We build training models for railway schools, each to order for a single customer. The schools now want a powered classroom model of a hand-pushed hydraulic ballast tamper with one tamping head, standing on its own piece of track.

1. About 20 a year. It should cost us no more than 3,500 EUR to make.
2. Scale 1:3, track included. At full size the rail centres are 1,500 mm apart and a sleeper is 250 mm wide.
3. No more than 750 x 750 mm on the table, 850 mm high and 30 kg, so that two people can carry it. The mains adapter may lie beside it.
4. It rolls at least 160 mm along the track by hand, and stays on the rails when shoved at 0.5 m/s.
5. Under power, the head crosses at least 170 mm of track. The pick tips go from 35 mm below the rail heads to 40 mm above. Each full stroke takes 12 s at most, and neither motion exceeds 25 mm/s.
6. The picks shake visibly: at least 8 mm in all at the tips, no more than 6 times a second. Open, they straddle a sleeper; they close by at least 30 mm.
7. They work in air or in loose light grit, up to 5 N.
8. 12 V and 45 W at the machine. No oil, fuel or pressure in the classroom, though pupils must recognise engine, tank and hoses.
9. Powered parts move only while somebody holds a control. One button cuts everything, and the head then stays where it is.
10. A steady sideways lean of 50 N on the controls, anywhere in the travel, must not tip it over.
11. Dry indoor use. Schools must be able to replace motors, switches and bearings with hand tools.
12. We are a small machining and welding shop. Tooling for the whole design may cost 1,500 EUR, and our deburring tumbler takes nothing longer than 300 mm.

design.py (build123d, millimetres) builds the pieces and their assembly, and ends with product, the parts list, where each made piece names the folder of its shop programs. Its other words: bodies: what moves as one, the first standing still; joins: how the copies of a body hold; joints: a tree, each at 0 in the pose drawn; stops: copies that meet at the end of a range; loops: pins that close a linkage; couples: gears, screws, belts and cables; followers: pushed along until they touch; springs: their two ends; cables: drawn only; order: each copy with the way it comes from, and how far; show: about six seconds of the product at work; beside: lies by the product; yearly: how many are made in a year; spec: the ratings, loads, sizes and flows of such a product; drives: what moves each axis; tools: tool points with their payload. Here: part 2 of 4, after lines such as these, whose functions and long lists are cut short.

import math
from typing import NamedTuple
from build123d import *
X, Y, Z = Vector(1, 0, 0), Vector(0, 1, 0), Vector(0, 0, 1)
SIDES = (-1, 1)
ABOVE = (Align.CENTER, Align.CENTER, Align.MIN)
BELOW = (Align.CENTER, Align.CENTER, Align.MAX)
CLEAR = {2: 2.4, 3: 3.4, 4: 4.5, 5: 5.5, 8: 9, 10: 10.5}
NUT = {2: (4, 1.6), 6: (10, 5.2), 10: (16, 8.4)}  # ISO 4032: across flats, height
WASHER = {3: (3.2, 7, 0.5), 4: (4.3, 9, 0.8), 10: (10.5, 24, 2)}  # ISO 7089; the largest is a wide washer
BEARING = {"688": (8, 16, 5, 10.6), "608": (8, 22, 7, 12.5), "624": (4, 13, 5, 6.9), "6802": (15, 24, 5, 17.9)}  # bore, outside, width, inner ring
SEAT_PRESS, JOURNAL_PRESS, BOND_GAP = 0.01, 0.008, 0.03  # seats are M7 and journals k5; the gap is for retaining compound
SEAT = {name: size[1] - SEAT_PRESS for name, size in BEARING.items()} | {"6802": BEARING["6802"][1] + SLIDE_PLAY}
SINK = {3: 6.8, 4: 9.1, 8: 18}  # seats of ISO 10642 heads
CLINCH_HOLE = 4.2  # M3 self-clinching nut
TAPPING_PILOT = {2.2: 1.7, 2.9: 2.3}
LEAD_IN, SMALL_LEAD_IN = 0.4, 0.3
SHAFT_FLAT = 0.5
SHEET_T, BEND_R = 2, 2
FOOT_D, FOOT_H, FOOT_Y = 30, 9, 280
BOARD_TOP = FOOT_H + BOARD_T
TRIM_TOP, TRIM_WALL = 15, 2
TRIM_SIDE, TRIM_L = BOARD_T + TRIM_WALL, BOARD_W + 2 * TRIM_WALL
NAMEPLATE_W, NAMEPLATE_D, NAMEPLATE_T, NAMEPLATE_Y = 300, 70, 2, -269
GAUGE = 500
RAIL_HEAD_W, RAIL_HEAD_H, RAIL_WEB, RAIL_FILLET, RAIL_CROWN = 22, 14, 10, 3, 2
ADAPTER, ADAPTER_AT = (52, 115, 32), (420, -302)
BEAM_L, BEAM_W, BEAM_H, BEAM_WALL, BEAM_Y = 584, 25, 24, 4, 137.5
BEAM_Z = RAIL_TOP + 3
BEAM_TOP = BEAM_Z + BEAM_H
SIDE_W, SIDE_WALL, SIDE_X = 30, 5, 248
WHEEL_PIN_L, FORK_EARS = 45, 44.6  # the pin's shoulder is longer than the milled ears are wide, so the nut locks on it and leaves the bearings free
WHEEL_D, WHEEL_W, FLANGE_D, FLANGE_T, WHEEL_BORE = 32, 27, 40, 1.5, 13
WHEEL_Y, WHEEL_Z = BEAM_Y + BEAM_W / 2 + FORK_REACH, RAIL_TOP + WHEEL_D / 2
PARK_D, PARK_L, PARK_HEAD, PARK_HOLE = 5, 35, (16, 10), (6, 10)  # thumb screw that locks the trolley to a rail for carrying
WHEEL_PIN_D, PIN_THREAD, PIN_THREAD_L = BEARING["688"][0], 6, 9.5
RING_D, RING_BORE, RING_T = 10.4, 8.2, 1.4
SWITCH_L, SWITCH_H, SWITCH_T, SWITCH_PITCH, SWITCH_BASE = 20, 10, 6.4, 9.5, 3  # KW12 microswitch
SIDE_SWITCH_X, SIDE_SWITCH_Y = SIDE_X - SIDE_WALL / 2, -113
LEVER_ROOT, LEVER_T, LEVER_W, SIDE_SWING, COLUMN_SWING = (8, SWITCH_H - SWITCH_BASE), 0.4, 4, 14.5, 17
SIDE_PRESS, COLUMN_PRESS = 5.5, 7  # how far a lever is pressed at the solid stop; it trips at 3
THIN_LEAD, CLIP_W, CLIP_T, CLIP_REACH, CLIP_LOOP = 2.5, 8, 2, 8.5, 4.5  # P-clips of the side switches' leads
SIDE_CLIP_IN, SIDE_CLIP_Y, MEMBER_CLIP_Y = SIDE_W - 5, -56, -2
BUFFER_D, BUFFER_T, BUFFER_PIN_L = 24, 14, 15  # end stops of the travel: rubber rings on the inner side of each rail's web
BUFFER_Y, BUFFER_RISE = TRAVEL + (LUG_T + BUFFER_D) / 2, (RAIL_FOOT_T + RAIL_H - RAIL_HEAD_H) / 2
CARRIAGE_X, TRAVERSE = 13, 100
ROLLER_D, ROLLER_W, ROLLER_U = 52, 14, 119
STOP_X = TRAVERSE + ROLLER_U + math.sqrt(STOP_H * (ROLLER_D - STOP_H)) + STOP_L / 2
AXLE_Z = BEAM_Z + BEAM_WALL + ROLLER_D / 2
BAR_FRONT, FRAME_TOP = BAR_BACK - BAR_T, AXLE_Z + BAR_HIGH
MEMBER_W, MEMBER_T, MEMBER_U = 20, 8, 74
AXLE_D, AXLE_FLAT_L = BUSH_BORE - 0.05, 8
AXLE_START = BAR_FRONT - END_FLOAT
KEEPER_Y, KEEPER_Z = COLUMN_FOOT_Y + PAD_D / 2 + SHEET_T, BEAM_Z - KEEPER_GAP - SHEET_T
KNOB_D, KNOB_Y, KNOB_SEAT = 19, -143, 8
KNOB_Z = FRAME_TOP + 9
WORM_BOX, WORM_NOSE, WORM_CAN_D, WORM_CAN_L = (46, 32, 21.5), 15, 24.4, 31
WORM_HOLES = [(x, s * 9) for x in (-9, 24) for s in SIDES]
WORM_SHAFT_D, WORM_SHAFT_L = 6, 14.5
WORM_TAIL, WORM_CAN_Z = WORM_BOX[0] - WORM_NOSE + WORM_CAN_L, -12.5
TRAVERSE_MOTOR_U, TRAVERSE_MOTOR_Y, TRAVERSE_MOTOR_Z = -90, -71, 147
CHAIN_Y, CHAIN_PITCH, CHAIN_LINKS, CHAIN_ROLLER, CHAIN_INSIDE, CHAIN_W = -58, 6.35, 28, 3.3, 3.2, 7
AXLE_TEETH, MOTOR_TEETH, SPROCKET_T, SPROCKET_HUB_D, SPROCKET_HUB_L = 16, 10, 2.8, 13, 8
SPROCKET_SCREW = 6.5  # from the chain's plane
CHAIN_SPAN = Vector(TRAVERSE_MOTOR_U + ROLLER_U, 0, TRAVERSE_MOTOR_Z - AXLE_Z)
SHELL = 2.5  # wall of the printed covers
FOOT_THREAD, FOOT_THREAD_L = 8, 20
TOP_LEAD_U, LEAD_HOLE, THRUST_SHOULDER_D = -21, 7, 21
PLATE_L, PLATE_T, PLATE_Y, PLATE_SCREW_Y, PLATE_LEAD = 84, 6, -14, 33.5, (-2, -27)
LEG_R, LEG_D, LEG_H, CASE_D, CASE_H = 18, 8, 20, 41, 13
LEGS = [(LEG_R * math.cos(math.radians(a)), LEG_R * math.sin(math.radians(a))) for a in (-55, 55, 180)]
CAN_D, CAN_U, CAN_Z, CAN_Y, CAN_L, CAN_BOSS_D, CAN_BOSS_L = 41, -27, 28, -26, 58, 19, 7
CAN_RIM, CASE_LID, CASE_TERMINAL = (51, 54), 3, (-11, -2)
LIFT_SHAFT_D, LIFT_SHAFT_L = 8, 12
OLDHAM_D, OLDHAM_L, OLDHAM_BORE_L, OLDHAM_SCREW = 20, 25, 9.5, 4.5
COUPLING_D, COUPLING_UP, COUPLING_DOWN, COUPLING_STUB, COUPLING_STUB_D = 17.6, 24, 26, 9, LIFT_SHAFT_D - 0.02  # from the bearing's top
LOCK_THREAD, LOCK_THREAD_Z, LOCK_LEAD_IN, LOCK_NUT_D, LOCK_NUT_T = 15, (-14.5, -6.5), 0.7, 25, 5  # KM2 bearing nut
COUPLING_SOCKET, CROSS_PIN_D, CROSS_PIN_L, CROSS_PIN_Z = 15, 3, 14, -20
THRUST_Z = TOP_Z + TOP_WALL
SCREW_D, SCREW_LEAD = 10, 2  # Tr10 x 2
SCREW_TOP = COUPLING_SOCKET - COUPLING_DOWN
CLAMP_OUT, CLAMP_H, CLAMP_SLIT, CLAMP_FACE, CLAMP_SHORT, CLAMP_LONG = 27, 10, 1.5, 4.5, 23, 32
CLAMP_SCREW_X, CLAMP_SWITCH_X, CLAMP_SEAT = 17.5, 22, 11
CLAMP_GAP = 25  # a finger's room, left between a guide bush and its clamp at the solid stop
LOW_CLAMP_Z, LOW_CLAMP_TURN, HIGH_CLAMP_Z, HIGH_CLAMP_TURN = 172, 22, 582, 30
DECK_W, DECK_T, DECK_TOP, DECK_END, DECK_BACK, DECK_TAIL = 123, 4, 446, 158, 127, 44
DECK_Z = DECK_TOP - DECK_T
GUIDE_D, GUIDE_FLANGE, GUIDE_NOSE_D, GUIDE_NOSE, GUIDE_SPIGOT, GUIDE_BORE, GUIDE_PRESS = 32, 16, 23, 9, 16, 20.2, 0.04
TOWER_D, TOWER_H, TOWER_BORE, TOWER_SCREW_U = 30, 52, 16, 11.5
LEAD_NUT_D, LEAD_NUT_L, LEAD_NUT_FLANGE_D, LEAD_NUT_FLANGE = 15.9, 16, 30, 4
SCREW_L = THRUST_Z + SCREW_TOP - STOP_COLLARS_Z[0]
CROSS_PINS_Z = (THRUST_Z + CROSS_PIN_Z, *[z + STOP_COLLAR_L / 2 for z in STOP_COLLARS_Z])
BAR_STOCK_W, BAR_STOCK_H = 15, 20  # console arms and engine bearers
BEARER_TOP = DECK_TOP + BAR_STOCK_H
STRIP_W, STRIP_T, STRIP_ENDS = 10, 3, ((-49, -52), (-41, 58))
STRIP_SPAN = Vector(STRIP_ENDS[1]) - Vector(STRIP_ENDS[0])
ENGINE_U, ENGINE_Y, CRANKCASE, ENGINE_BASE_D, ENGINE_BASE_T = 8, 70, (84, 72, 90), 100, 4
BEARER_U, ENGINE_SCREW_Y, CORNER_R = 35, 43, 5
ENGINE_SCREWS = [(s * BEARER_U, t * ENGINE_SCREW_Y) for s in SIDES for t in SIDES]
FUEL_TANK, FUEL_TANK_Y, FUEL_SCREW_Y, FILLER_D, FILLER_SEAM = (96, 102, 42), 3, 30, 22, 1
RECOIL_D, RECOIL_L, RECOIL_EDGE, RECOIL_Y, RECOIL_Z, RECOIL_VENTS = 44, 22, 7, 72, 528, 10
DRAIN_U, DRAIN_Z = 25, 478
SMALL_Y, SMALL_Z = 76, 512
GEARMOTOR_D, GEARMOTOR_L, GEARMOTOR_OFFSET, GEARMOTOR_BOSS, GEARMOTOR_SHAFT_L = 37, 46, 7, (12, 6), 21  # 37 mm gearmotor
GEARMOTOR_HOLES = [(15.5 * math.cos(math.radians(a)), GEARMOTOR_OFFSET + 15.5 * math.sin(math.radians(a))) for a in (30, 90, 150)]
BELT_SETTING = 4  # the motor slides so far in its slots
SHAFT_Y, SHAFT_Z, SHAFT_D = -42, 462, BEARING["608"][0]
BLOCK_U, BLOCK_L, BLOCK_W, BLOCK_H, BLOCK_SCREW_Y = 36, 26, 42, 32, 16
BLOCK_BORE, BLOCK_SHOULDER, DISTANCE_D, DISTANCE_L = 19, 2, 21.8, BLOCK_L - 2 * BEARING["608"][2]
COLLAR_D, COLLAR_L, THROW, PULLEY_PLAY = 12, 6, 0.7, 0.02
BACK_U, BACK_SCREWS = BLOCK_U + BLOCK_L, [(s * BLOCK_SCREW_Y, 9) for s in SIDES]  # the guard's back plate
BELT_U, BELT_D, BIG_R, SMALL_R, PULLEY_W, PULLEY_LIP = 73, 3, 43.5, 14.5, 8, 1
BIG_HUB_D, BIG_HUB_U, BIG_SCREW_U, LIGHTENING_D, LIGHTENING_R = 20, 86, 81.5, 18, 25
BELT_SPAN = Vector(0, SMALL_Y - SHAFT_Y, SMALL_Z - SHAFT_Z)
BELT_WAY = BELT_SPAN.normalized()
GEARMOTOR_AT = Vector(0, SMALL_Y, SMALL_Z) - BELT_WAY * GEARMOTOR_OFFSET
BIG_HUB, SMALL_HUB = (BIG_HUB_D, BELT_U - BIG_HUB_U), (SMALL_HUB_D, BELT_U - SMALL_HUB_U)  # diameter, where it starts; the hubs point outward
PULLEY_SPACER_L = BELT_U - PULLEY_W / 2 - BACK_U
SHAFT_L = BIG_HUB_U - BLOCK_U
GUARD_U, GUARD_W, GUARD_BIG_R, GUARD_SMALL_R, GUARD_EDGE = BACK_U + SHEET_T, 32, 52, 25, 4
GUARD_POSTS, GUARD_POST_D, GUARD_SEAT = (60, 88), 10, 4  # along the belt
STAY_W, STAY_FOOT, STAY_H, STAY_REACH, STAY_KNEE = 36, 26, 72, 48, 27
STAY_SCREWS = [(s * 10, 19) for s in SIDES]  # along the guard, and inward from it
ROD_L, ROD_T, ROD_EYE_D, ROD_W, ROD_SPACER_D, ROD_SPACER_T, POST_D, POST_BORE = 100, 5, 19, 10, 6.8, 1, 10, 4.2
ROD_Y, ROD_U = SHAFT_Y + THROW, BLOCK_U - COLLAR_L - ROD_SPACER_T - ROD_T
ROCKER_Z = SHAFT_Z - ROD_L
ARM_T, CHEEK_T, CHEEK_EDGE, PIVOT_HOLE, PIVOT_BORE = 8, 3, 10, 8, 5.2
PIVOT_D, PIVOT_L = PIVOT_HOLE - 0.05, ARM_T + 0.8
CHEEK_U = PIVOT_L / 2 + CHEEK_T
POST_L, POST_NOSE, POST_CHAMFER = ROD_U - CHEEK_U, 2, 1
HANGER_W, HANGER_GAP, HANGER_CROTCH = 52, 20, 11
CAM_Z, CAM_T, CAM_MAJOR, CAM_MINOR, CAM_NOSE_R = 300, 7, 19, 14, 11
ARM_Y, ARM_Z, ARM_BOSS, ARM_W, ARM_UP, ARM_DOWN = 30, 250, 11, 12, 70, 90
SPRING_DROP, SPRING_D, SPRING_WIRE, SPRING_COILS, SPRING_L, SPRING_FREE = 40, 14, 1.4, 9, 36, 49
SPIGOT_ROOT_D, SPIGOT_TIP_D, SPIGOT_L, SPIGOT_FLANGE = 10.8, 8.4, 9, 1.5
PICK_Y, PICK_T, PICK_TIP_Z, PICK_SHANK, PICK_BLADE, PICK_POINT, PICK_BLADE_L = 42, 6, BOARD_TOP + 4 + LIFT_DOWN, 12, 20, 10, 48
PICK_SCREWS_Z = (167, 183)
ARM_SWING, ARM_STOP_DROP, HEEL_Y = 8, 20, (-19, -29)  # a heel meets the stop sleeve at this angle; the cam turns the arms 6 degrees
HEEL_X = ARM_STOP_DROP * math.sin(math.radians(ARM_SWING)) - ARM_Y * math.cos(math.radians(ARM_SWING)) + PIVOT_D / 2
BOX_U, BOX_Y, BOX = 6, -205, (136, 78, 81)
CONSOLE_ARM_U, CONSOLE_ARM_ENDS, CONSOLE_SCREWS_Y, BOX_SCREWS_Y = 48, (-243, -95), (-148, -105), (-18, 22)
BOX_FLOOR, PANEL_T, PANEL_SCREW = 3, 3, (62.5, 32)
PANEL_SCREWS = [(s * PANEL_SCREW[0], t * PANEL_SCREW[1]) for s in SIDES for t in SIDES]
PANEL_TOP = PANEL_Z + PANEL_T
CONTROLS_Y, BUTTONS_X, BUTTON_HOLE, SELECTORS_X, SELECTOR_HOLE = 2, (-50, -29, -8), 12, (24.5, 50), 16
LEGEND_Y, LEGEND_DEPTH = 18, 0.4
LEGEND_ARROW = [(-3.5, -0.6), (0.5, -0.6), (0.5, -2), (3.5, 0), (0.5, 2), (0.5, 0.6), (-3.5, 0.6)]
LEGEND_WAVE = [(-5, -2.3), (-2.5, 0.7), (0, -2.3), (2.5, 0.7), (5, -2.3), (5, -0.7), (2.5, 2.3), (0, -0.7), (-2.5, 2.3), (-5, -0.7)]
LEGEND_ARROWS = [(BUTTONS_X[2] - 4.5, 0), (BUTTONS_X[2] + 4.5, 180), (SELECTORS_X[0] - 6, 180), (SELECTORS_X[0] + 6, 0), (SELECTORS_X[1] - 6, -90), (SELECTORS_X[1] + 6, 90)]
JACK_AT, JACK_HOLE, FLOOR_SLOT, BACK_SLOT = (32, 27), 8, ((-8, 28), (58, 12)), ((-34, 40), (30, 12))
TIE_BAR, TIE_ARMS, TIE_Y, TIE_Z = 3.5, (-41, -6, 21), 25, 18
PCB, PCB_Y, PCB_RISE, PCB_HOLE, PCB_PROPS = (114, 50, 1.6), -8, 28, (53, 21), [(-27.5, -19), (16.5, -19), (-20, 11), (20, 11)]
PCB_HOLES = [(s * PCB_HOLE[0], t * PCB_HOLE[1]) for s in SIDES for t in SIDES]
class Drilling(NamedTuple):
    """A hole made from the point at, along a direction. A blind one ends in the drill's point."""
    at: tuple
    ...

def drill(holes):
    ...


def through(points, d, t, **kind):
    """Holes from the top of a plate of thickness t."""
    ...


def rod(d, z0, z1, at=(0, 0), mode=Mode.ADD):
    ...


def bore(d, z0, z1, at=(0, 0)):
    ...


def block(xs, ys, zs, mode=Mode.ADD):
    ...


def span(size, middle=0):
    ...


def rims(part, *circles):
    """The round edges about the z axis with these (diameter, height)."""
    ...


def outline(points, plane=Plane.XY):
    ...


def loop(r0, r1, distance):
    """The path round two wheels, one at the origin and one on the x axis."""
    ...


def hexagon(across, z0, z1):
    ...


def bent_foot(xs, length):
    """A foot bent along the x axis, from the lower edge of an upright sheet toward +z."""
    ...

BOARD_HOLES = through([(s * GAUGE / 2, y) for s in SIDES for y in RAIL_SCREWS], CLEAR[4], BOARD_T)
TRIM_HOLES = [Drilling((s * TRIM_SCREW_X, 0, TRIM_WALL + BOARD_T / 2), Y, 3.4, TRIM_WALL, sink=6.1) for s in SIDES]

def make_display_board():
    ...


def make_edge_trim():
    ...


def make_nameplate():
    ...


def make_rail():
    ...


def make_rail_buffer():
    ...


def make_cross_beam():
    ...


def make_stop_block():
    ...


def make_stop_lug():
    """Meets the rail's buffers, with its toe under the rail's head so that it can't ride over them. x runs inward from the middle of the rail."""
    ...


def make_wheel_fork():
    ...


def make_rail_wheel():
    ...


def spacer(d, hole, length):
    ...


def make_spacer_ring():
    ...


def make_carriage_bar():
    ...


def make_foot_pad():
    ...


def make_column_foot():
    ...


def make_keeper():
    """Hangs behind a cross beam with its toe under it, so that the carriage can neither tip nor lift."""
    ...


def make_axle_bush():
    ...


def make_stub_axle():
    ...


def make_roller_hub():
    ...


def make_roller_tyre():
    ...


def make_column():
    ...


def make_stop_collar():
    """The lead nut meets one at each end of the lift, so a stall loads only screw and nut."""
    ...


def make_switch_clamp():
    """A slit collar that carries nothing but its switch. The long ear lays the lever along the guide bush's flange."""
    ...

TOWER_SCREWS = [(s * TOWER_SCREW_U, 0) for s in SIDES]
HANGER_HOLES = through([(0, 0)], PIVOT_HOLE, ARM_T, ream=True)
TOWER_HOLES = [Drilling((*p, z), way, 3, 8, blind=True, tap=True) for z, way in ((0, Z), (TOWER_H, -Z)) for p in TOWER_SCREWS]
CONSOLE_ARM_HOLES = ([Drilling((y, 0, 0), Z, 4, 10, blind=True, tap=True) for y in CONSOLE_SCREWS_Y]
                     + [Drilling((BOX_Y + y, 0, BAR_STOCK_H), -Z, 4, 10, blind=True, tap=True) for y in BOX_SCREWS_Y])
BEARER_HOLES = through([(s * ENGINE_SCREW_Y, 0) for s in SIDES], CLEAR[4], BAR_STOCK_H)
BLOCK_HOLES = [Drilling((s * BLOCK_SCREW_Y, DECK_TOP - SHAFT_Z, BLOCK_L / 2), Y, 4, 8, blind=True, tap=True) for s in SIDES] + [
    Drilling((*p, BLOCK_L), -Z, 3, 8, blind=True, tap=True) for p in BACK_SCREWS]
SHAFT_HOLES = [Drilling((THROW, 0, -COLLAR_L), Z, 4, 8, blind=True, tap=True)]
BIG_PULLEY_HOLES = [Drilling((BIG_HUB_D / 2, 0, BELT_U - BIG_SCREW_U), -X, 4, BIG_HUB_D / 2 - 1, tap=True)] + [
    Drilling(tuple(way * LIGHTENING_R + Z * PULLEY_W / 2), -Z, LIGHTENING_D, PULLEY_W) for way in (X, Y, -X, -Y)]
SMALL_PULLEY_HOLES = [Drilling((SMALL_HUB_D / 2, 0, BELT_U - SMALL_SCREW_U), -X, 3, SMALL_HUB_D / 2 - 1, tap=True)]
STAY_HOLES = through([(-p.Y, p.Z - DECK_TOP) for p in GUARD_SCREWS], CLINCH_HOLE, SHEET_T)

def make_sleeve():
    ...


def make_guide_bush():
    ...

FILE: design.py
def make_hanger():
    top = DECK_Z - ROCKER_Z
    with BuildPart() as hanger:
        with BuildSketch() as sketch:
            half = [(CHEEK_EDGE - 2, -CHEEK_EDGE), (HANGER_GAP, HANGER_CROTCH), (HANGER_W / 2, top), (HANGER_GAP / 2, top), (HANGER_GAP / 2, HANGER_CROTCH)]
            Polygon(*half, *[(-x, y) for x, y in reversed(half)], align=None)
            fillet([v for v in sketch.vertices() if v.Y < top - 1], 4)
        extrude(amount=ARM_T)
        drill(HANGER_HOLES)
    return hanger.part


def make_nut_tower():
    with BuildPart() as tower:
        rod(TOWER_D, 0, TOWER_H)
        bore(TOWER_BORE, 0, TOWER_H)
        chamfer(rims(tower, (TOWER_D, TOWER_H), (TOWER_BORE, TOWER_H)), LEAD_IN)
        drill(TOWER_HOLES)
    return tower.part


def flat_bar(ends, holes):
    with BuildPart() as bar:
        block(ends, span(BAR_STOCK_W), (0, BAR_STOCK_H))
        drill(holes)
    return bar.part


def make_console_arm():
    return flat_bar(CONSOLE_ARM_ENDS, CONSOLE_ARM_HOLES)


def make_engine_bearer():
    return flat_bar(span(ENGINE_BASE_D), BEARER_HOLES)


def make_cover_strip():
    with BuildPart() as strip:
        with BuildSketch():
            RectangleRounded(STRIP_SPAN.length + STRIP_W, STRIP_W, 1)
            with GridLocations(STRIP_SPAN.length, 0, 2, 1):
                Circle(CLEAR[3] / 2, mode=Mode.SUBTRACT)
        extrude(amount=STRIP_T)
    return strip.part


def make_crankcase():
    long, deep, high = CRANKCASE
    motor = GEARMOTOR_AT + Vector(long / 2, -ENGINE_Y, -BEARER_TOP)
    recoil = Vector(-long / 2, RECOIL_Y - ENGINE_Y, RECOIL_Z - BEARER_TOP)
    drain = Vector(DRAIN_U - ENGINE_U, -deep / 2, DRAIN_Z - BEARER_TOP)
    with BuildPart() as case:
        with BuildSketch():
            RectangleRounded(long, ENGINE_BASE_D, 2)
        extrude(amount=ENGINE_BASE_T)
        with BuildSketch(Plane.XY.offset(ENGINE_BASE_T)):
            RectangleRounded(long, deep, CORNER_R)
            RectangleRounded(long - 2 * SHELL, deep - 2 * SHELL, CORNER_R - SHELL, mode=Mode.SUBTRACT)
        extrude(amount=high - ENGINE_BASE_T)
        for s in SIDES:  # bosses for the fuel tank
            rod(9, high - 14, high, (0, s * FUEL_SCREW_Y))
        for place, way in ((recoil, X), (drain, Y)):
            with Locations(Plane(place, z_dir=way)):
                Cylinder(4, 8, align=ABOVE)
        bore(16, 0, ENGINE_BASE_T, (-14, 0))  # way of the motor's lead
        drill(through(ENGINE_SCREWS, CLEAR[4], ENGINE_BASE_T))
        drill([Drilling((0, s * FUEL_SCREW_Y, high), -Z, TAPPING_PILOT[2.9], 14) for s in SIDES])
        drill([Drilling(recoil, X, TAPPING_PILOT[2.9], 8), Drilling(drain, Y, TAPPING_PILOT[2.9], 8)])
        drill([Drilling(motor, -X, GEARMOTOR_D + BELT_SETTING + 2, SHELL)])  # the motor reaches in without touching
    return case.part


def make_fuel_tank():
    long, deep, high = FUEL_TANK
    with BuildPart() as tank:
        block(span(long), span(deep, FUEL_TANK_Y), (0, high))
        fillet(tank.edges(), CORNER_R)
        with BuildSketch(Plane.XY.offset(high)):  # seam round a flush filler cap
            Circle(FILLER_D / 2 + FILLER_SEAM)
            Circle(FILLER_D / 2, mode=Mode.SUBTRACT)
        extrude(amount=-FILLER_SEAM, mode=Mode.SUBTRACT)
        with BuildPart(mode=Mode.SUBTRACT) as room:
            block(span(long - 2 * SHELL), span(deep - 2 * SHELL, FUEL_TANK_Y), (SHELL, high - SHELL))
            fillet(room.edges(), CORNER_R - SHELL)
        block(span(CRANKCASE[0] - 16), span(2 * FUEL_SCREW_Y - 16), (0, SHELL), Mode.SUBTRACT)
        for s in SIDES:  # screws, and the driver's way to them
            bore(CLEAR[3], 0, SHELL, (0, s * FUEL_SCREW_Y))
            bore(7, high - SHELL, high, (0, s * FUEL_SCREW_Y))
    return tank.part


def make_recoil_cover():
    with BuildPart() as cover:
        rod(RECOIL_D, 0, RECOIL_L)
        fillet(rims(cover, (RECOIL_D, RECOIL_L)), RECOIL_EDGE)
        with BuildPart(mode=Mode.SUBTRACT) as room:
            rod(RECOIL_D - 2 * SHELL, 0, RECOIL_L - SHELL)
            fillet(rims(room, (RECOIL_D - 2 * SHELL, RECOIL_L - SHELL)), RECOIL_EDGE - SHELL)
        rod(11, 0, RECOIL_L)  # post for the screw
        bore(CLEAR[3], 0, RECOIL_L)
        bore(6.5, SHELL, RECOIL_L)
        with BuildSketch(Plane.XY.offset(RECOIL_L)):  # air slots
            with PolarLocations(11, RECOIL_VENTS):
                SlotOverall(7, 2.5)
        extrude(amount=-2 * SHELL, mode=Mode.SUBTRACT)
    return cover.part


def make_bearing_block():
    with BuildPart() as housing:
        block(span(BLOCK_W), (DECK_TOP - SHAFT_Z, DECK_TOP - SHAFT_Z + BLOCK_H), (-BLOCK_SHOULDER, BLOCK_L))
        bore(BLOCK_BORE, -BLOCK_SHOULDER, 0)
        bore(SEAT["608"], 0, BLOCK_L)  # seat of two 608 bearings
        chamfer(rims(housing, (SEAT["608"], BLOCK_L)), LEAD_IN)
        drill(BLOCK_HOLES)
    return housing.part


def make_distance_tube():
    return spacer(DISTANCE_D, BLOCK_BORE, DISTANCE_L)


def make_eccentric_shaft():
    with BuildPart() as shaft:
        rod(COLLAR_D, -COLLAR_L, 0)
        rod(SHAFT_D + JOURNAL_PRESS, 0, BLOCK_L)
        rod(SHAFT_D - PULLEY_PLAY, BLOCK_L, SHAFT_L)
        chamfer(rims(shaft, (COLLAR_D, -COLLAR_L), (SHAFT_D - PULLEY_PLAY, SHAFT_L)), LEAD_IN)
        block((SHAFT_D / 2 - SHAFT_FLAT, SHAFT_D), span(SHAFT_D), span(AXLE_FLAT_L, BIG_SCREW_U - BLOCK_U), Mode.SUBTRACT)
        drill(SHAFT_HOLES)
    return shaft.part


def make_pulley_spacer():
    return spacer(COLLAR_D, RING_BORE, PULLEY_SPACER_L)


def pulley(radius, hub, hole, holes):
    """A round-belt pulley with its groove at z = 0; hub is (diameter, where it starts)."""
    rim, start = 2 * (radius + PULLEY_LIP), hub[1]
    with BuildPart() as wheel:
        rod(rim, -PULLEY_W / 2, PULLEY_W / 2)
        rod(*hub, 0)
        bore(hole, start, PULLEY_W / 2)
        chamfer(rims(wheel, (rim, -PULLEY_W / 2), (rim, PULLEY_W / 2), hub, (hole, start), (hole, PULLEY_W / 2)), LEAD_IN)
        with BuildSketch(Plane.XZ):
            with Locations((radius, 0)):
                Circle(BELT_D / 2)
                Rectangle(BELT_D, BELT_D, align=(Align.MIN, Align.CENTER))
        revolve(axis=Axis.Z, mode=Mode.SUBTRACT)
        drill(holes)
    return wheel.part


def make_big_pulley():
    return pulley(BIG_R, BIG_HUB, SHAFT_D, BIG_PULLEY_HOLES)


def make_small_pulley():
    return pulley(SMALL_R, SMALL_HUB, WORM_SHAFT_D, SMALL_PULLEY_HOLES)


def make_belt_guard():
    outside = Face(loop(GUARD_BIG_R, GUARD_SMALL_R, BELT_SPAN.length))
    inside = Face(loop(GUARD_BIG_R - SHELL, GUARD_SMALL_R - SHELL, BELT_SPAN.length))
    with BuildPart() as guard:
        extrude(outside, GUARD_W, dir=Z)
        fillet(guard.edges().group_by(Axis.Z)[-1], GUARD_EDGE)
        extrude(inside, GUARD_W - SHELL, dir=Z, mode=Mode.SUBTRACT)
        for x in GUARD_POSTS:
            rod(GUARD_POST_D, 0, GUARD_W - SHELL, (x, 0))
            bore(CLEAR[3], 0, GUARD_SEAT, (x, 0))
            bore(6.5, GUARD_SEAT, GUARD_W, (x, 0))
    return guard.part


def make_guard_plate():
    """Shuts the back of the belt guard, and carries the engine's motor close behind its pulley."""
    slope = math.degrees(math.atan2(BELT_WAY.Z, BELT_WAY.Y))
    with BuildPart() as plate:
        with BuildSketch():
            add(Face(loop(GUARD_BIG_R, GUARD_SMALL_R, BELT_SPAN.length)))
            Circle(BLOCK_BORE / 2, mode=Mode.SUBTRACT)
            with Locations(*[Vector(p).rotate(Axis.Z, -slope) for p in BACK_SCREWS], *[(x, 0) for x in GUARD_POSTS]):
                Circle(CLEAR[3] / 2, mode=Mode.SUBTRACT)
            for d, places in ((GEARMOTOR_BOSS[0] + 0.4, [(0, 0)]), (CLEAR[3], GEARMOTOR_HOLES)):  # slots that set the belt
                with Locations(*[(BELT_SPAN.length - y, x) for x, y in places]):
                    SlotOverall(d + BELT_SETTING, d, mode=Mode.SUBTRACT)
        extrude(amount=SHEET_T, dir=Z)
    return plate.part


def make_guard_bracket():
    low, edge = BEND_R + SHEET_T, STAY_W / 2
    with BuildPart() as bracket:
        with BuildSketch() as sketch:
            Polygon((-edge, low), (edge, low), (edge, STAY_KNEE), (-edge, STAY_H), (-STAY_REACH, STAY_H),
                    (-STAY_REACH, STAY_H - STAY_KNEE), (-edge, STAY_KNEE), align=None)
            fillet([v for v in sketch.vertices() if v.Y > low + 1], 5)
        extrude(amount=SHEET_T)
        bent_foot(span(STAY_W), STAY_FOOT)
        drill(STAY_HOLES + [Drilling((x, 0, z), Y, CLEAR[4], SHEET_T) for x, z in STAY_SCREWS])
    return bracket.part


# ================================================================ rocker, arms and picks
PIVOTS = [(0, 0)] + [(s * ARM_Y, ARM_Z - ROCKER_Z) for s in SIDES] + [(0, ARM_Z - ARM_STOP_DROP - ROCKER_Z)]  # the last is the arms' stop
SPRING_SEAT = SPRING_L / 2 + SPIGOT_FLANGE
CAM_AT = (0, CAM_Z - ROCKER_Z)
SQUEEZE_SCREWS = [(y, CAM_AT[1] - x) for x, y in WORM_HOLES]
ROD_HOLES = through([(0, 0), (ROD_L, 0)], BEARING["624"][1] + BOND_GAP, ROD_T, ream=True)
MOTOR_CHEEK_HOLES = through(PIVOTS, PIVOT_BORE, CHEEK_T) + through(SQUEEZE_SCREWS, CLEAR[3], CHEEK_T, sink=SINK[3])
LEVER_CHEEK_HOLES = through(PIVOTS, PIVOT_BORE, CHEEK_T) + through([(ROD_Y, 0)], POST_BORE, CHEEK_T)
ARM_HOLES = (through([(0, 0)], PIVOT_HOLE, ARM_T, ream=True)
             + [Drilling((SPRING_SEAT - ARM_Y, -SPRING_DROP, ARM_T / 2), X, 3, 7, blind=True, tap=True)]
             + [Drilling((PICK_Y - ARM_Y, z - ARM_Z, ARM_T / 2), -X, 4, ARM_W, tap=True) for z in PICK_SCREWS_Z])
PICK_HOLES = through([(0, z - PICK_TIP_Z) for z in PICK_SCREWS_Z], CLEAR[4], PICK_T)
CAM_HOLES = [Drilling((CAM_MINOR, 0, CAM_T / 2), -X, 4, CAM_MINOR - 1, tap=True)]


def make_connecting_rod():
    with BuildPart() as link:
        with BuildSketch() as sketch:
            with Locations((0, 0), (ROD_L, 0)):
                Circle(ROD_EYE_D / 2)
            Rectangle(ROD_L, ROD_W, align=(Align.MIN, Align.CENTER))
            fillet([v for v in sketch.vertices() if abs(abs(v.Y) - ROD_W / 2) < 1e-6], 8)
        extrude(amount=ROD_T)
        drill(ROD_HOLES)  # seats of two 624 bearings
    return link.part


def make_rod_spacer():
    return spacer(ROD_SPACER_D, POST_BORE, ROD_SPACER_T)


def make_rod_post():
    with BuildPart() as post:
        rod(POST_D, 0, POST_L - POST_NOSE)
        rod(ROD_SPACER_D, 0, POST_L)
        bore(POST_BORE, 0, POST_L)
        chamfer(rims(post, (POST_D, POST_L - POST_NOSE)), POST_CHAMFER)
    return post.part


def cheek(lever, holes):
    foot, side = ARM_Z - ROCKER_Z, ARM_Y + CHEEK_EDGE
    front = [(ROD_Y - CHEEK_EDGE, CHEEK_EDGE), (ROD_Y - CHEEK_EDGE, -CHEEK_EDGE), (-ARM_Y + CHEEK_EDGE, CAM_AT[1])] if lever else [(-CHEEK_EDGE, CHEEK_EDGE)]
    with BuildPart() as plate:
        with BuildSketch() as sketch:
            Polygon((side, foot - CHEEK_EDGE), (side, foot + CHEEK_EDGE), (CHEEK_EDGE, CHEEK_EDGE), *front, (-side, foot + CHEEK_EDGE), (-side, foot - CHEEK_EDGE),
                    *[(s * CHEEK_EDGE, foot - ARM_STOP_DROP - CHEEK_EDGE) for s in SIDES], align=None)
            fillet(sketch.vertices(), 6)
            with Locations(CAM_AT):
                Circle(WORM_SHAFT_D / 2 + 1, mode=Mode.SUBTRACT)
        extrude(amount=CHEEK_T)
        drill(holes)
    return plate.part


def make_motor_cheek():
    return cheek(False, MOTOR_CHEEK_HOLES)


def make_lever_cheek():
    return cheek(True, LEVER_CHEEK_HOLES)


def make_pivot_sleeve():
    with BuildPart() as sleeve:
        rod(PIVOT_D, 0, PIVOT_L)
        bore(PIVOT_BORE, 0, PIVOT_L)
        chamfer(rims(sleeve, (PIVOT_D, PIVOT_L)), SMALL_LEAD_IN)
    return sleeve.part


def make_tamping_arm():
    """x points away from the other arm; the origin is the pivot."""
    face, seat, back = CAM_MINOR - ARM_Y, SPRING_SEAT - ARM_Y, PICK_Y - ARM_Y
    with BuildPart() as arm:
        with BuildSketch() as sketch:
            Polygon((face, ARM_UP), (face, -ARM_BOSS - 2), *[(HEEL_X, y) for y in HEEL_Y], (seat, HEEL_Y[1]), (seat, -SPRING_DROP - ARM_BOSS),
                    (back - ARM_W, -SPRING_DROP - 2 * ARM_BOSS), (back - ARM_W, -ARM_DOWN), (back, -ARM_DOWN), (back, 0), (face + ARM_W, ARM_UP), align=None)
            fillet(sketch.vertices(), 2)
        extrude(amount=ARM_T)
        drill(ARM_HOLES)
    return arm.part


def make_pick():
    shoulder = PICK_BLADE_L - (PICK_BLADE - PICK_SHANK) / 2
    half = [(PICK_POINT / 2, 0), (PICK_BLADE / 2, PICK_BLADE_L / 3), (PICK_BLADE / 2, shoulder), (PICK_SHANK / 2, PICK_BLADE_L), (PICK_SHANK / 2, PICK_SCREWS_Z[1] - PICK_TIP_Z + 7)]
    with BuildPart() as pick:
        with BuildSketch() as sketch:
            Polygon(*half, *[(-x, y) for x, y in reversed(half)], align=None)
            fillet(sketch.vertices(), 2)
        extrude(amount=PICK_T)
        drill(PICK_HOLES)
    return pick.part


def make_cam():
    """An oval of four tangent arcs, with its noses along y."""
    nose, waist = CAM_MAJOR - CAM_NOSE_R, CAM_MINOR - CAM_NOSE_R
    flank = (nose ** 2 - waist ** 2) / (2 * waist)
    x, y, _ = Vector(0, nose) + Vector(flank, nose).normalized() * CAM_NOSE_R
    with BuildPart() as cam:
        with BuildSketch():
            with BuildLine():
                for s in SIDES:
                    ThreePointArc((s * x, -s * y), (s * CAM_MINOR, 0), (s * x, s * y))
                    ThreePointArc((s * x, s * y), (0, s * CAM_MAJOR), (-s * x, s * y))
            make_face()
            Circle(WORM_SHAFT_D / 2, mode=Mode.SUBTRACT)
        extrude(amount=CAM_T)
        drill(CAM_HOLES)
    return cam.part


def make_spring_spigot():
    """Its nose tapers, so that the spring clears it as the arm swings."""
    with BuildPart() as spigot:
        rod(SPRING_D, -SPIGOT_FLANGE, 0)
        Cone(SPIGOT_ROOT_D / 2, SPIGOT_TIP_D / 2, SPIGOT_L, align=ABOVE)
        bore(CLEAR[3], -SPIGOT_FLANGE, SPIGOT_L)
    return spigot.part


def make_return_spring():
    return spacer(SPRING_D, SPRING_D - 2 * SPRING_WIRE, SPRING_L)


# ================================================================ console
def make_control_box():
    wide, deep, high = BOX
    with BuildPart() as box:
        Box(wide, deep, high, align=ABOVE)
        block(span(wide - 2 * SHELL), span(deep - 2 * SHELL), (BOX_FLOOR, high), Mode.SUBTRACT)
        for x, y in PANEL_SCREWS:
            block(span(8, x), span(10, y), (high - 12, high))
            bore(TAPPING_PILOT[2.2], high - 12, high, (x, y))
        for x, y in PCB_HOLES + PCB_PROPS:  # posts under the relay board
            rod(7 if (x, y) in PCB_HOLES else 4.5, BOX_FLOOR, PCB_RISE, (x, PCB_Y + y))
        for x, y in PCB_HOLES:
            bore(TAPPING_PILOT[2.9], PCB_RISE - 12, PCB_RISE, (x, PCB_Y + y))
        block((TIE_ARMS[0], TIE_ARMS[-1]), span(TIE_BAR, TIE_Y), span(TIE_BAR, TIE_Z))  # the leads are tied to this bar
        for x in TIE_ARMS:
            block(span(TIE_BAR, x), (TIE_Y - TIE_BAR / 2, deep / 2 - SHELL), span(TIE_BAR, TIE_Z))
        with BuildSketch():  # ways of the leads
            with Locations(FLOOR_SLOT[0]):
                SlotOverall(*FLOOR_SLOT[1])
        extrude(amount=BOX_FLOOR, mode=Mode.SUBTRACT)
        with BuildSketch(Plane.XZ.offset(-deep / 2)):
            with Locations(BACK_SLOT[0]):
                SlotOverall(*BACK_SLOT[1])
        extrude(amount=SHELL, mode=Mode.SUBTRACT)
        drill(through([(s * CONSOLE_ARM_U, y) for s in SIDES for y in BOX_SCREWS_Y], CLEAR[4], BOX_FLOOR) + through([JACK_AT], JACK_HOLE + 0.3, BOX_FLOOR))
    return box.part


def make_panel():
    with BuildPart() as panel:
        with BuildSketch():
            Rectangle(*BOX[:2])
            for d, places in ((BUTTON_HOLE + 0.2, [(x, CONTROLS_Y) for x in BUTTONS_X]), (SELECTOR_HOLE + 0.2, [(x, CONTROLS_Y) for x in SELECTORS_X]), (2.6, PANEL_SCREWS)):
                with Locations(*places):
                    Circle(d / 2, mode=Mode.SUBTRACT)
        extrude(amount=PANEL_T)
        with BuildSketch(Plane.XY.offset(PANEL_T)):  # engraved through the white skin to the black core
            with Locations((BUTTONS_X[0], LEGEND_Y)):
                Circle(4)
                Circle(3, mode=Mode.SUBTRACT)
                Rectangle(1, 3.6)
            with Locations((BUTTONS_X[1], LEGEND_Y)):
                Polygon(*LEGEND_WAVE, align=None)
            for x, turn in LEGEND_ARROWS:
                with Locations((x, LEGEND_Y)):
                    Polygon(*LEGEND_ARROW, rotation=turn, align=None)
        extrude(amount=-LEGEND_DEPTH, mode=Mode.SUBTRACT)
    return panel.part


def make_relay_board():
    with BuildPart() as board:
        with BuildSketch():
            Rectangle(*PCB[:2])
            with Locations(*PCB_HOLES):
                Circle(1.6, mode=Mode.SUBTRACT)
        extrude(amount=PCB[2])
    return board.part


# ================================================================ bought: fasteners and bearings
def make_cap_screw(d, length):
    with BuildPart() as screw:
        rod(d, -length, 0)
        rod({2: 3.8, 3: 5.5, 4: 7, 5: 8.5}[d], 0, d)
        with BuildSketch(Plane.XY.offset(d)):
            RegularPolygon(0.4 * d, 6, major_radius=False)
        extrude(amount=-d / 2, mode=Mode.SUBTRACT)
    return screw.part


def make_round_head_screw(d, length, head, high):
    """Button, pan and tapping screws."""
    with BuildPart() as screw:
        rod(d, -length, 0)
        rod(head, 0, high)
        fillet(rims(screw, (head, high)), 0.8 * min(high, head / 3))
        with BuildSketch(Plane.XY.offset(high)):
            RegularPolygon(0.3 * d, 6, major_radius=False)
        extrude(amount=-high / 2, mode=Mode.SUBTRACT)
    return screw.part


def make_countersunk_screw(d, length, head):
    with BuildPart() as screw:
        rod(d, -length, 0)
        Cone(d / 2, head / 2, (head - d) / 2, align=BELOW)
        with BuildSketch():
            RegularPolygon(d / 3, 6, major_radius=False)
        extrude(amount=-d / 3, mode=Mode.SUBTRACT)
    return screw.part


def make_hex_bolt(d, length, across, high):
    with BuildPart() as bolt:
        rod(d, -length, 0)
        hexagon(across, 0, high)
    return bolt.part


def make_pin(d, z0, z1):
    """Set screws, and the spring pin as fitted."""
    with BuildPart() as pin:
        rod(d, z0, z1)
        chamfer(rims(pin, (d, z0)), 0.12 * d)
    return pin.part


def make_nut(d, across, high):
    with BuildPart() as nut:
        hexagon(across, 0, high)
        with BuildPart(mode=Mode.INTERSECT) as blank:
            rod(1.16 * across, 0, high)
            chamfer(blank.edges().filter_by(GeomType.CIRCLE), min(0.07 * across, high / 4))
        bore(d, 0, high)
    return nut.part


def make_clinch_nut():
    with BuildPart() as nut:
        rod(6.3, 0, 1.5)
        rod(CLINCH_HOLE, -0.9, 0)
        bore(3, -0.9, 1.5)
    return nut.part


def make_washer(d):
    hole, outside, thick = WASHER[d]
    return spacer(outside, hole, thick)


def make_bearing_rings(name):
    hole, outside, wide, inner = BEARING[name]
    return spacer(inner, hole, wide), spacer(outside, inner + 0.5, wide)

def make_shoulder_screw(length):
    with BuildPart() as screw:
        rod(WHEEL_PIN_D - 0.02, -length, 0)
        rod(PIN_THREAD, -length - PIN_THREAD_L, -length)
        rod(13, 0, 3)
        chamfer(rims(screw, (13, 3), (PIN_THREAD, -length - PIN_THREAD_L)), 0.6)
        with BuildSketch(Plane.XY.offset(3)):
            RegularPolygon(2, 6, major_radius=False)
        extrude(amount=-3, mode=Mode.SUBTRACT)
    return screw.part


def make_travel_lock():
    """A thumb screw, drawn wound up, so that the trolley is free to roll."""
    head, high = PARK_HEAD
    with BuildPart() as screw:
        rod(PARK_D, -PARK_L, 0)
        rod(head, 0, high)
        chamfer(rims(screw, (head, 0), (head, high), (PARK_D, -PARK_L)), 0.8)
    return screw.part


def make_rubber_foot():
    with BuildPart() as foot:
        Cone(0.42 * FOOT_D, FOOT_D / 2, FOOT_H, align=BELOW)
    return foot.part


def make_ball_knob():
    with BuildPart() as knob:
        Sphere(KNOB_D / 2)
        block(span(KNOB_D), span(KNOB_D), (-KNOB_D, FRAME_TOP - KNOB_Z + 1), Mode.SUBTRACT)
        rod(10, FRAME_TOP - KNOB_Z, 0)
        bore(CLEAR[3], FRAME_TOP - KNOB_Z, KNOB_SEAT)
        bore(6, KNOB_SEAT, KNOB_D)
    return knob.part


def make_bearing_nut():
    with BuildPart() as nut:
        rod(LOCK_NUT_D, -LOCK_NUT_T, 0)
        chamfer(rims(nut, (LOCK_NUT_D, 0)), 2)
        bore(LOCK_THREAD, -LOCK_NUT_T, 0)
        with PolarLocations(LOCK_NUT_D / 2, 4):
            Box(4, 4, LOCK_NUT_T, align=BELOW, mode=Mode.SUBTRACT)
    return nut.part


def make_lead_clip():
    """The origin is the screw's hole; the lead runs along x through the loop."""
    with BuildPart() as clip:
        with BuildSketch(Plane.YZ):
            with Locations((-CLIP_W / 2, 0)):
                Rectangle(CLIP_W / 2 + CLIP_REACH, CLIP_T, align=Align.MIN)
            with Locations((CLIP_REACH, CLIP_LOOP / 2 + 0.2)):
                Circle(CLIP_LOOP / 2)
                Circle(THIN_LEAD / 2, mode=Mode.SUBTRACT)
        extrude(amount=CLIP_W / 2, both=True)
        bore(CLEAR[3], 0, CLIP_T)
    return clip.part


# ================================================================ bought: drives
def make_motor_shaft(d, length, flat_from):
    """An output shaft along z with its flat toward +x; it reaches 8 into its gearbox."""
    with BuildPart() as shaft:
        rod(d, -8, length)
        block((d / 2 - SHAFT_FLAT, d), span(d), (flat_from, length), Mode.SUBTRACT)
    return shaft.part


def make_worm_gearmotor():
    long, wide, thick = WORM_BOX
    with BuildPart() as motor:
        block((-WORM_NOSE, long - WORM_NOSE), span(wide), (-thick, 0))
        fillet(motor.edges().filter_by(Axis.Z), 2)
        with BuildSketch(Plane.YZ.offset(long - WORM_NOSE)):
            with Locations((0, WORM_CAN_Z)):
                Circle(WORM_CAN_D / 2)
        extrude(amount=WORM_CAN_L)
        bore(WORM_SHAFT_D + 0.05, -8.05, 0)
        for hole in WORM_HOLES:
            bore(3, -7, 0, hole)
    return motor.part


def make_engine_gearmotor():
    with BuildPart() as motor:
        rod(GEARMOTOR_D, -GEARMOTOR_L / 2, 0, (0, GEARMOTOR_OFFSET))
        rod(GEARMOTOR_D - 4, -GEARMOTOR_L, 0, (0, GEARMOTOR_OFFSET))
        rod(GEARMOTOR_BOSS[0], 0, GEARMOTOR_BOSS[1])
        bore(WORM_SHAFT_D + 0.05, -8.05, GEARMOTOR_BOSS[1])
        for hole in GEARMOTOR_HOLES:
            bore(3, -7, 0, hole)
    return motor.part


def make_lift_gearbox():
    top = LEG_H + CASE_H
    with BuildPart() as case:
        rod(CASE_D, LEG_H, top)
        with BuildSketch(Plane.XY.offset(top)) as lid:  # one lid covers the wheel and the worm
            Circle(CASE_D / 2)
            Polygon((0, CAN_Y + 6), (0, CASE_D / 2 - 1), (CAN_U - 7, CASE_D / 4), (CAN_U - 7, CAN_Y + 6), align=None)
            fillet(lid.vertices().group_by(Axis.X)[0].sort_by(Axis.Y)[-1], 8)
        extrude(amount=-CASE_LID)
        with BuildSketch(Plane.XY.offset(top - CASE_LID)):  # seam under the lid
            Circle(CASE_D / 2)
            Circle(CASE_D / 2 - 0.6, mode=Mode.SUBTRACT)
        extrude(amount=-0.6, mode=Mode.SUBTRACT)
        block(span(6, CASE_TERMINAL[0]), span(8, CASE_TERMINAL[1]), (top, top + 4))  # terminal block
        with BuildSketch(Plane.XZ.offset(-CAN_Y)):  # flange of the motor
            with Locations((CAN_U, CAN_Z)):
                Circle(CAN_D / 2 - 1)
        extrude(amount=-4)
        with BuildSketch(Plane.XZ.offset(-CAN_Y)):  # housing of the worm
            with Locations((CAN_U + 5, LEG_H + CASE_H / 2)):
                SlotOverall(26, CASE_H + 2)
        extrude(amount=CAN_Y - CASE_D / 3)
        for leg in LEGS:
            rod(LEG_D, 0, top + 1, leg)
            bore(CLEAR[3], 0, top + 1, leg)
        bore(LIFT_SHAFT_D + 0.05, LEG_H, LEG_H + 8.05)
    return case.part


def make_lift_motor():
    with BuildPart() as can:
        rod(CAN_D, 0, CAN_RIM[0])
        rod(CAN_D + 1, *CAN_RIM)  # rolled rim of the end cap
        with Locations((0, 0, CAN_RIM[1])):
            Cone(CAN_D / 2 - 2, CAN_BOSS_D / 2 + 2, CAN_L - CAN_RIM[1], align=ABOVE)
        rod(CAN_BOSS_D, CAN_L, CAN_L + CAN_BOSS_L)
        fillet(rims(can, (CAN_BOSS_D, CAN_L + CAN_BOSS_L)), 4)
    return can.part


def make_oldham_coupling():
    """Two hubs with a slotted disc between them; it passes torque, but neither offset nor thrust."""
    with BuildPart() as coupling:
        rod(OLDHAM_D, 0, OLDHAM_BORE_L)
        rod(OLDHAM_D - 1, OLDHAM_BORE_L, OLDHAM_L - OLDHAM_BORE_L)
        rod(OLDHAM_D, OLDHAM_L - OLDHAM_BORE_L, OLDHAM_L)
        bore(LIFT_SHAFT_D, 0, OLDHAM_BORE_L)
        bore(LIFT_SHAFT_D, OLDHAM_L - OLDHAM_BORE_L, OLDHAM_L)
        drill([Drilling((OLDHAM_D / 2, 0, z), -X, 4, OLDHAM_D / 2 - 1) for z in (OLDHAM_SCREW, OLDHAM_L - OLDHAM_SCREW)])
    return coupling.part


def make_lead_screw():
    with BuildPart() as screw:
        rod(SCREW_D, -SCREW_L, 0)
        chamfer(screw.edges().filter_by(GeomType.CIRCLE), 0.8)
        drill([Drilling((SCREW_D / 2, 0, z - THRUST_Z - SCREW_TOP), -X, CROSS_PIN_D, SCREW_D) for z in CROSS_PINS_Z])
    return screw.part


def make_lead_nut():
    with BuildPart() as nut:
        rod(LEAD_NUT_D, -LEAD_NUT_L, 0)
        rod(LEAD_NUT_FLANGE_D, 0, LEAD_NUT_FLANGE)
        bore(SCREW_D + 0.1, -LEAD_NUT_L, LEAD_NUT_FLANGE)
        drill(through(TOWER_SCREWS, CLEAR[3], LEAD_NUT_FLANGE))
    return nut.part


def pitch_radius(teeth):
    return CHAIN_PITCH / 2 / math.sin(math.pi / teeth)


def chain_pins():
    path = loop(pitch_radius(AXLE_TEETH), pitch_radius(MOTOR_TEETH), CHAIN_SPAN.length)
    return [path @ (k / CHAIN_LINKS) for k in range(CHAIN_LINKS)]


def make_sprocket(teeth, centre):
    """Its set screw stands along +y; the tooth gaps lie under the chain's rollers."""
    radius, outermost = pitch_radius(teeth), (max if centre else min)(chain_pins(), key=lambda p: p.X)
    phase = math.degrees(math.atan2(outermost.Y, outermost.X - centre) + math.atan2(CHAIN_SPAN.Z, CHAIN_SPAN.X))
    with BuildPart() as wheel:
        with BuildSketch():
            Circle(radius + 1.4)
            with PolarLocations(radius, teeth, start_angle=phase):
                Circle(CHAIN_ROLLER / 2, mode=Mode.SUBTRACT)
                Polygon((-1.1, 1.2), (-1.1, -1.2), (0, -2.1), (2, -2.9), (2, 2.9), (0, 2.1), align=None, mode=Mode.SUBTRACT)
        extrude(amount=SPROCKET_T / 2, both=True)
        rod(SPROCKET_HUB_D, SPROCKET_T / 2, SPROCKET_T / 2 + SPROCKET_HUB_L)
        bore(WORM_SHAFT_D, -SPROCKET_T, SPROCKET_T + SPROCKET_HUB_L)
        drill([Drilling((0, SPROCKET_HUB_D / 2, SPROCKET_SCREW), -Y, 3, SPROCKET_HUB_D / 2 - 1)])
    return wheel.part


def make_chain():
    pins = chain_pins()
    with BuildPart() as chain:
        with BuildSketch(Plane.XY.offset(CHAIN_INSIDE / 2)):
            with Locations(*pins):
                Circle(2.9)
            for a, b in zip(pins, pins[1:] + pins[:1]):
                with Locations((a + b) / 2):
                    Rectangle((b - a).length, 4, rotation=math.degrees(math.atan2(b.Y - a.Y, b.X - a.X)))
        extrude(amount=(CHAIN_W - CHAIN_INSIDE) / 2)
        mirror(about=Plane.XY)
        with Locations(*pins):
            Cylinder(CHAIN_ROLLER / 2, CHAIN_INSIDE)
    return chain.part


def make_belt():
    path = loop(BIG_R, SMALL_R, BELT_SPAN.length)
    with BuildPart() as belt:
        with BuildSketch(Plane(path @ 0, z_dir=path % 0)):
            Circle(BELT_D / 2)
        sweep(path=path)
    return belt.part


# ================================================================ bought: electrics
def make_limit_switch():
    """The origin is midway between the holes; the lever lies on the +y side."""
    with BuildPart() as switch:
        block(span(SWITCH_L), (-SWITCH_BASE, SWITCH_H - SWITCH_BASE), span(SWITCH_T))
        for x in (-8, 0, 8):
            block(span(0.6, x), (-SWITCH_BASE - 4, -SWITCH_BASE), span(3))
        for s in SIDES:
            bore(CLEAR[2], *span(SWITCH_T), (s * SWITCH_PITCH / 2, 0))
    return switch.part


def switch_lever(bends, lean=0):
    """A strip that rises from its root; bends lie on its outer face. A lean shifts the inner face, so that a steep strip keeps its thickness."""
    x, y = LEVER_ROOT
    face = [(x, y + LEVER_T), (x - 1, y + 1), *bends]
    with BuildPart() as lever:
        inner_face = [(x, y - LEVER_T)] + [(px - lean, py - LEVER_T) for px, py in face[1:]]
        extrude(outline(face + inner_face[::-1]), LEVER_W / 2, both=True)
    return lever.part


def make_side_lever():
    tip = SIDE_SWITCH_X - TRAVERSE - ROLLER_U - ROLLER_D / 2 + SIDE_PRESS
    return switch_lever([(-11, 12.5), (-14, tip), (-SIDE_SWITCH_Y - BEAM_Y - 3, tip)])


def make_column_lever():
    tip = CLAMP_H / 2 + CLAMP_GAP + GUIDE_NOSE + COLUMN_PRESS
    run, rise = LEVER_ROOT[0] - 1 + CLAMP_SWITCH_X - 6, tip - LEVER_ROOT[1] - 1
    return switch_lever([(6 - CLAMP_SWITCH_X, tip), (-3 - CLAMP_SWITCH_X, tip)], LEVER_T * (math.hypot(run, rise) - run) / rise)


def make_button_body():
    with BuildPart() as body:
        rod(13.5, 0, 2.5)
        rod(BUTTON_HOLE, -22, 0)
        bore(8.1, -8, 2.5)
    return body.part


def make_button_cap():
    with BuildPart() as cap:
        rod(11, 4, 7)
        fillet(rims(cap, (11, 7)), 1.2)
        rod(8, -5, 4)
    return cap.part


def make_selector_body():
    with BuildPart() as body:
        rod(SELECTOR_HOLE, -PANEL_T, 9.5)
        block(span(20), span(18), (-PANEL_T - 26, -PANEL_T))
        bore(4.1, -2, 9.5)
    return body.part


def make_selector_ring():
    with BuildPart() as ring:
        rod(18.5, 0, 9)
        bore(SELECTOR_HOLE, 0, 9)
        chamfer(rims(ring, (18.5, 9)), 0.5)
    return ring.part


def make_selector_knob():
    with BuildPart() as knob:
        block(span(4.2), (-3, 7.5), (9.6, 17))
        fillet(knob.edges().filter_by(Axis.Z), 1)
        rod(4, -1.9, 9.6)
    return knob.part


def make_jack():
    with BuildPart() as jack:
        rod(11, 0, 2)
        rod(JACK_HOLE, -8, 7)
        rod(6.5, -13, -8)
        bore(5.6, -3, 7)
    return jack.part


def make_plug():
    """A barrel plug with a ring that screws onto the socket's nose."""
    with BuildPart() as plug:
        rod(11, 2.5, 9)
        bore(JACK_HOLE, 2.5, 7)
        rod(5.5, -2.5, 7)
        rod(10, 9, 24)
        with Locations((0, 0, 24)):
            Cone(4, 2.5, 8, align=ABOVE)
    return plug.part


def make_grommet(hole, length, inside):
    with BuildPart() as bush:
        rod(hole + 0.4, 0, length)
        rod(hole + 2, -1, 0)
        bore(inside, -1, length)
    return bush.part


def make_adapter():
    with BuildPart() as adapter:
        Box(*ADAPTER, align=ABOVE)
        fillet(adapter.edges(), 5)
    return adapter.part


# ================================================================ places
def at(x, y, z, up=Z, toward=None):
    """A place whose z axis points up and whose x axis points toward."""
    return Location(Plane((x, y, z), x_dir=toward or (Y if abs(up.X) > 0.9 else X), z_dir=up))


def on(u, y, z, up=Z, toward=None):
    """A place on the carriage or the head."""
    return at(CARRIAGE_X + u, y, z, up, toward)


def point(u, y, z):
    return [CARRIAGE_X + u, y, z]


def in_box(x, y, z):
    return point(BOX_U + x, BOX_Y + y, z)


CORNERS = [(sx, sy) for sy in SIDES for sx in SIDES]
EDGES = [-Y, X, Y, -X]
TRIMS = [at(*(way * TRIM_L / 2 + Z * (BOARD_TOP + TRIM_WALL)), -Z, Z.cross(-way)) for way in EDGES]
BUFFERS = [at(sx * (GAUGE - RAIL_WEB) / 2, sy * BUFFER_Y, BOARD_TOP + BUFFER_RISE, X * -sx) for sx, sy in CORNERS]
WHEELS = [at(sx * (GAUGE - WHEEL_W) / 2, sy * WHEEL_Y, WHEEL_Z, X * sx) for sx, sy in CORNERS]
WHEEL_SEATS = [wheel * Pos(0, 0, z) for wheel in WHEELS for z in (0, WHEEL_W - BEARING["688"][2])]
SIDE_SWITCHES = [at(s * SIDE_SWITCH_X, SIDE_SWITCH_Y, BEAM_TOP + SWITCH_T / 2, Z * s, Y) for s in SIDES]
ROLLERS = [(sx * ROLLER_U, sy * BEAM_Y) for sx, sy in CORNERS]
AXLE_ENDS = [(u, y + AXLE_START) for u, y in (ROLLERS[0], ROLLERS[1], ROLLERS[3])]
SPROCKETS = [on(-ROLLER_U, CHAIN_Y, AXLE_Z, -Y), on(TRAVERSE_MOTOR_U, CHAIN_Y, TRAVERSE_MOTOR_Z, -Y)]
TRAVERSE_MOTOR = on(TRAVERSE_MOTOR_U, TRAVERSE_MOTOR_Y, TRAVERSE_MOTOR_Z, Y, Z)
CLAMPS = [on(0, -BEAM_Y, LOW_CLAMP_Z) * Rot(0, 0, LOW_CLAMP_TURN), on(0, -BEAM_Y, HIGH_CLAMP_Z) * Rot(0, 0, HIGH_CLAMP_TURN) * Rot(0, 180, 0)]
COLUMN_SWITCHES = [clamp * at(CLAMP_SWITCH_X, CLAMP_SEAT + SWITCH_T / 2, 0, -Y) for clamp in CLAMPS]
KEEPERS = [on(0, s * BEAM_Y + KEEPER_Y, KEEPER_Z, -Y) for s in SIDES]
CLIPS = [at(SIDE_CLIP_IN - SIDE_X, SIDE_CLIP_Y, BEAM_Z, -Z, Y), *[on(s * MEMBER_U, MEMBER_CLIP_Y, FRAME_TOP - MEMBER_T, -Z) for s in SIDES]]
OLDHAM = on(0, 0, THRUST_Z + COUPLING_UP)
ENGINE_MOTOR = on(BACK_U, SMALL_Y, SMALL_Z, X, X.cross(BELT_WAY))
SPIGOTS = [on(0, s * SPRING_L / 2, ARM_Z - SPRING_DROP, Y * -s) for s in SIDES]
SQUEEZE_MOTOR = on(-CHEEK_U, 0, CAM_Z, X, -Z)
SHAFT_SEATS = [on(u, SHAFT_Y, SHAFT_Z, X) for u in (BLOCK_U, BLOCK_U + BLOCK_L - BEARING["608"][2])]
ROD_SEATS = [on(ROD_U, ROD_Y, z, X) for z in (SHAFT_Z, ROCKER_Z)]
THRUST_SEAT = on(0, 0, THRUST_Z - BEARING["6802"][2])
BUTTONS = [at(*in_box(x, CONTROLS_Y, PANEL_TOP)) for x in BUTTONS_X]
SELECTORS = [at(*in_box(x, CONTROLS_Y, PANEL_TOP)) for x in SELECTORS_X]
JACK = at(*in_box(*JACK_AT, BEARER_TOP), -Z)

if __name__ == "__main__":
    foot, trim, rail, cross_beam, fork, wheel, ring = make_rubber_foot(), make_edge_trim(), make_rail(), make_cross_beam(), make_wheel_fork(), make_rail_wheel(), make_spacer_ring()
    bar, pad, column_foot, axle_bush, stub, column = make_carriage_bar(), make_foot_pad(), make_column_foot(), make_axle_bush(), make_stub_axle(), make_column()
    hub, tyre, stop = make_roller_hub(), make_roller_tyre(), make_stop_block()
    stop_lug, buffer, buffer_pin = make_stop_lug(), make_rail_buffer(), make_shoulder_screw(BUFFER_PIN_L)
    clamp, sleeve, guide, console_arm, bearer = make_switch_clamp(), make_sleeve(), make_guide_bush(), make_console_arm(), make_engine_bearer()
    keeper, clip, stop_collar, spigot = make_keeper(), make_lead_clip(), make_stop_collar(), make_spring_spigot()
    cross_pin, clamp_nut = make_pin(CROSS_PIN_D + 0.04, 0, CROSS_PIN_L), make_nut(3, 5.5, 4)
    pivot, arm, pick, cable_bush = make_pivot_sleeve(), make_tamping_arm(), make_pick(), make_grommet(LEAD_HOLE, PLATE_T, 4.5)
    limit_switch, side_lever, column_lever = make_limit_switch(), make_side_lever(), make_column_lever()
    worm_motor, worm_shaft = make_worm_gearmotor(), make_motor_shaft(WORM_SHAFT_D, WORM_SHAFT_L, 3)
    button, button_cap, selector, selector_ring, selector_knob = make_button_body(), make_button_cap(), make_selector_body(), make_selector_ring(), make_selector_knob()
    inner, outer = ({name: make_bearing_rings(name)[k] for name in BEARING} for k in (0, 1))
    cap = {size: make_cap_screw(*size) for size in ((2, 10), (2, 20), (3, 10), (3, 16), (3, 40), (4, 10), (4, 12), (4, 16), (4, 25), (4, 30), (5, 25))}
    dome = {(d, length): make_round_head_screw(d, length, 1.9 * d, 0.55 * d) for d, length in ((3, 6), (3, 8), (3, 16), (3, 25), (4, 6), (4, 8), (4, 10), (4, 16))}
    tapping = {size: make_round_head_screw(*size, 1.9 * size[0], 0.83 * size[0]) for size in ((2.2, 9.5), (2.9, 6.5), (2.9, 9.5))}
    grub = {(d, length): make_pin(d, -length, 0) for d, length in ((3, 4), (3, 5), (4, 6), (4, 10))}
    nut, washer = {d: make_nut(d, *size) for d, size in NUT.items()}, {d: make_washer(d) for d in WASHER}
    wood_screw, plate_screw, cheek_screw = make_countersunk_screw(3, 16, 6), make_countersunk_screw(3, 12, 6), make_countersunk_screw(3, 8, 6.7)
    stop_screw, column_screw, clinch_nut = make_countersunk_screw(4, 12, 9), make_countersunk_screw(FOOT_THREAD, 30, 17.9), make_clinch_nut()
    shoulder_screw, foot_bolt, lock_nut, panel_nut = make_shoulder_screw(WHEEL_PIN_L), make_hex_bolt(5, 20, 8, 3.5), make_nut(5, 8, 6.2), make_nut(BUTTON_HOLE, 14, 2)
    flat_6, flat_8 = WORM_SHAFT_D / 2 - SHAFT_FLAT, SHAFT_D / 2 - SHAFT_FLAT

    assembly = Compound(children=[
        at(0, 0, FOOT_H) * make_display_board(),  # Display board-1
        *[at(sx * GAUGE / 2, sy * FOOT_Y, FOOT_H) * foot for sx, sy in CORNERS],  # Rubber foot
        *[place * trim for place in TRIMS],  # Edge trim
        *[place * at(*h.at, -Y) * wood_screw for place in TRIMS for h in TRIM_HOLES],  # Trim screw
        at(0, NAMEPLATE_Y, BOARD_TOP) * make_nameplate(),  # Nameplate-1
        *[at(s * GAUGE / 2, 0, BOARD_TOP, toward=Y) * rail for s in SIDES],  # Rail
        *[at(*h.at[:2], FOOT_H, -Z) * washer[4] for h in BOARD_HOLES],  # Rail washer
        *[at(*h.at[:2], FOOT_H - WASHER[4][2], -Z) * cap[4, 25] for h in BOARD_HOLES],  # Rail screw
        *[place * buffer for place in BUFFERS],  # Rail buffer
        *[place * Pos(0, 0, BUFFER_PIN_L) * buffer_pin for place in BUFFERS],  # Buffer pin
        at(*ADAPTER_AT, 0) * make_adapter(),  # Mains adapter-1

        *[at(0, s * BEAM_Y, BEAM_Z) * cross_beam for s in SIDES],  # Cross beam
        *[at(sx * STOP_X, sy * BEAM_Y, BEAM_Z + BEAM_WALL) * stop for sx, sy in CORNERS],  # Stop block
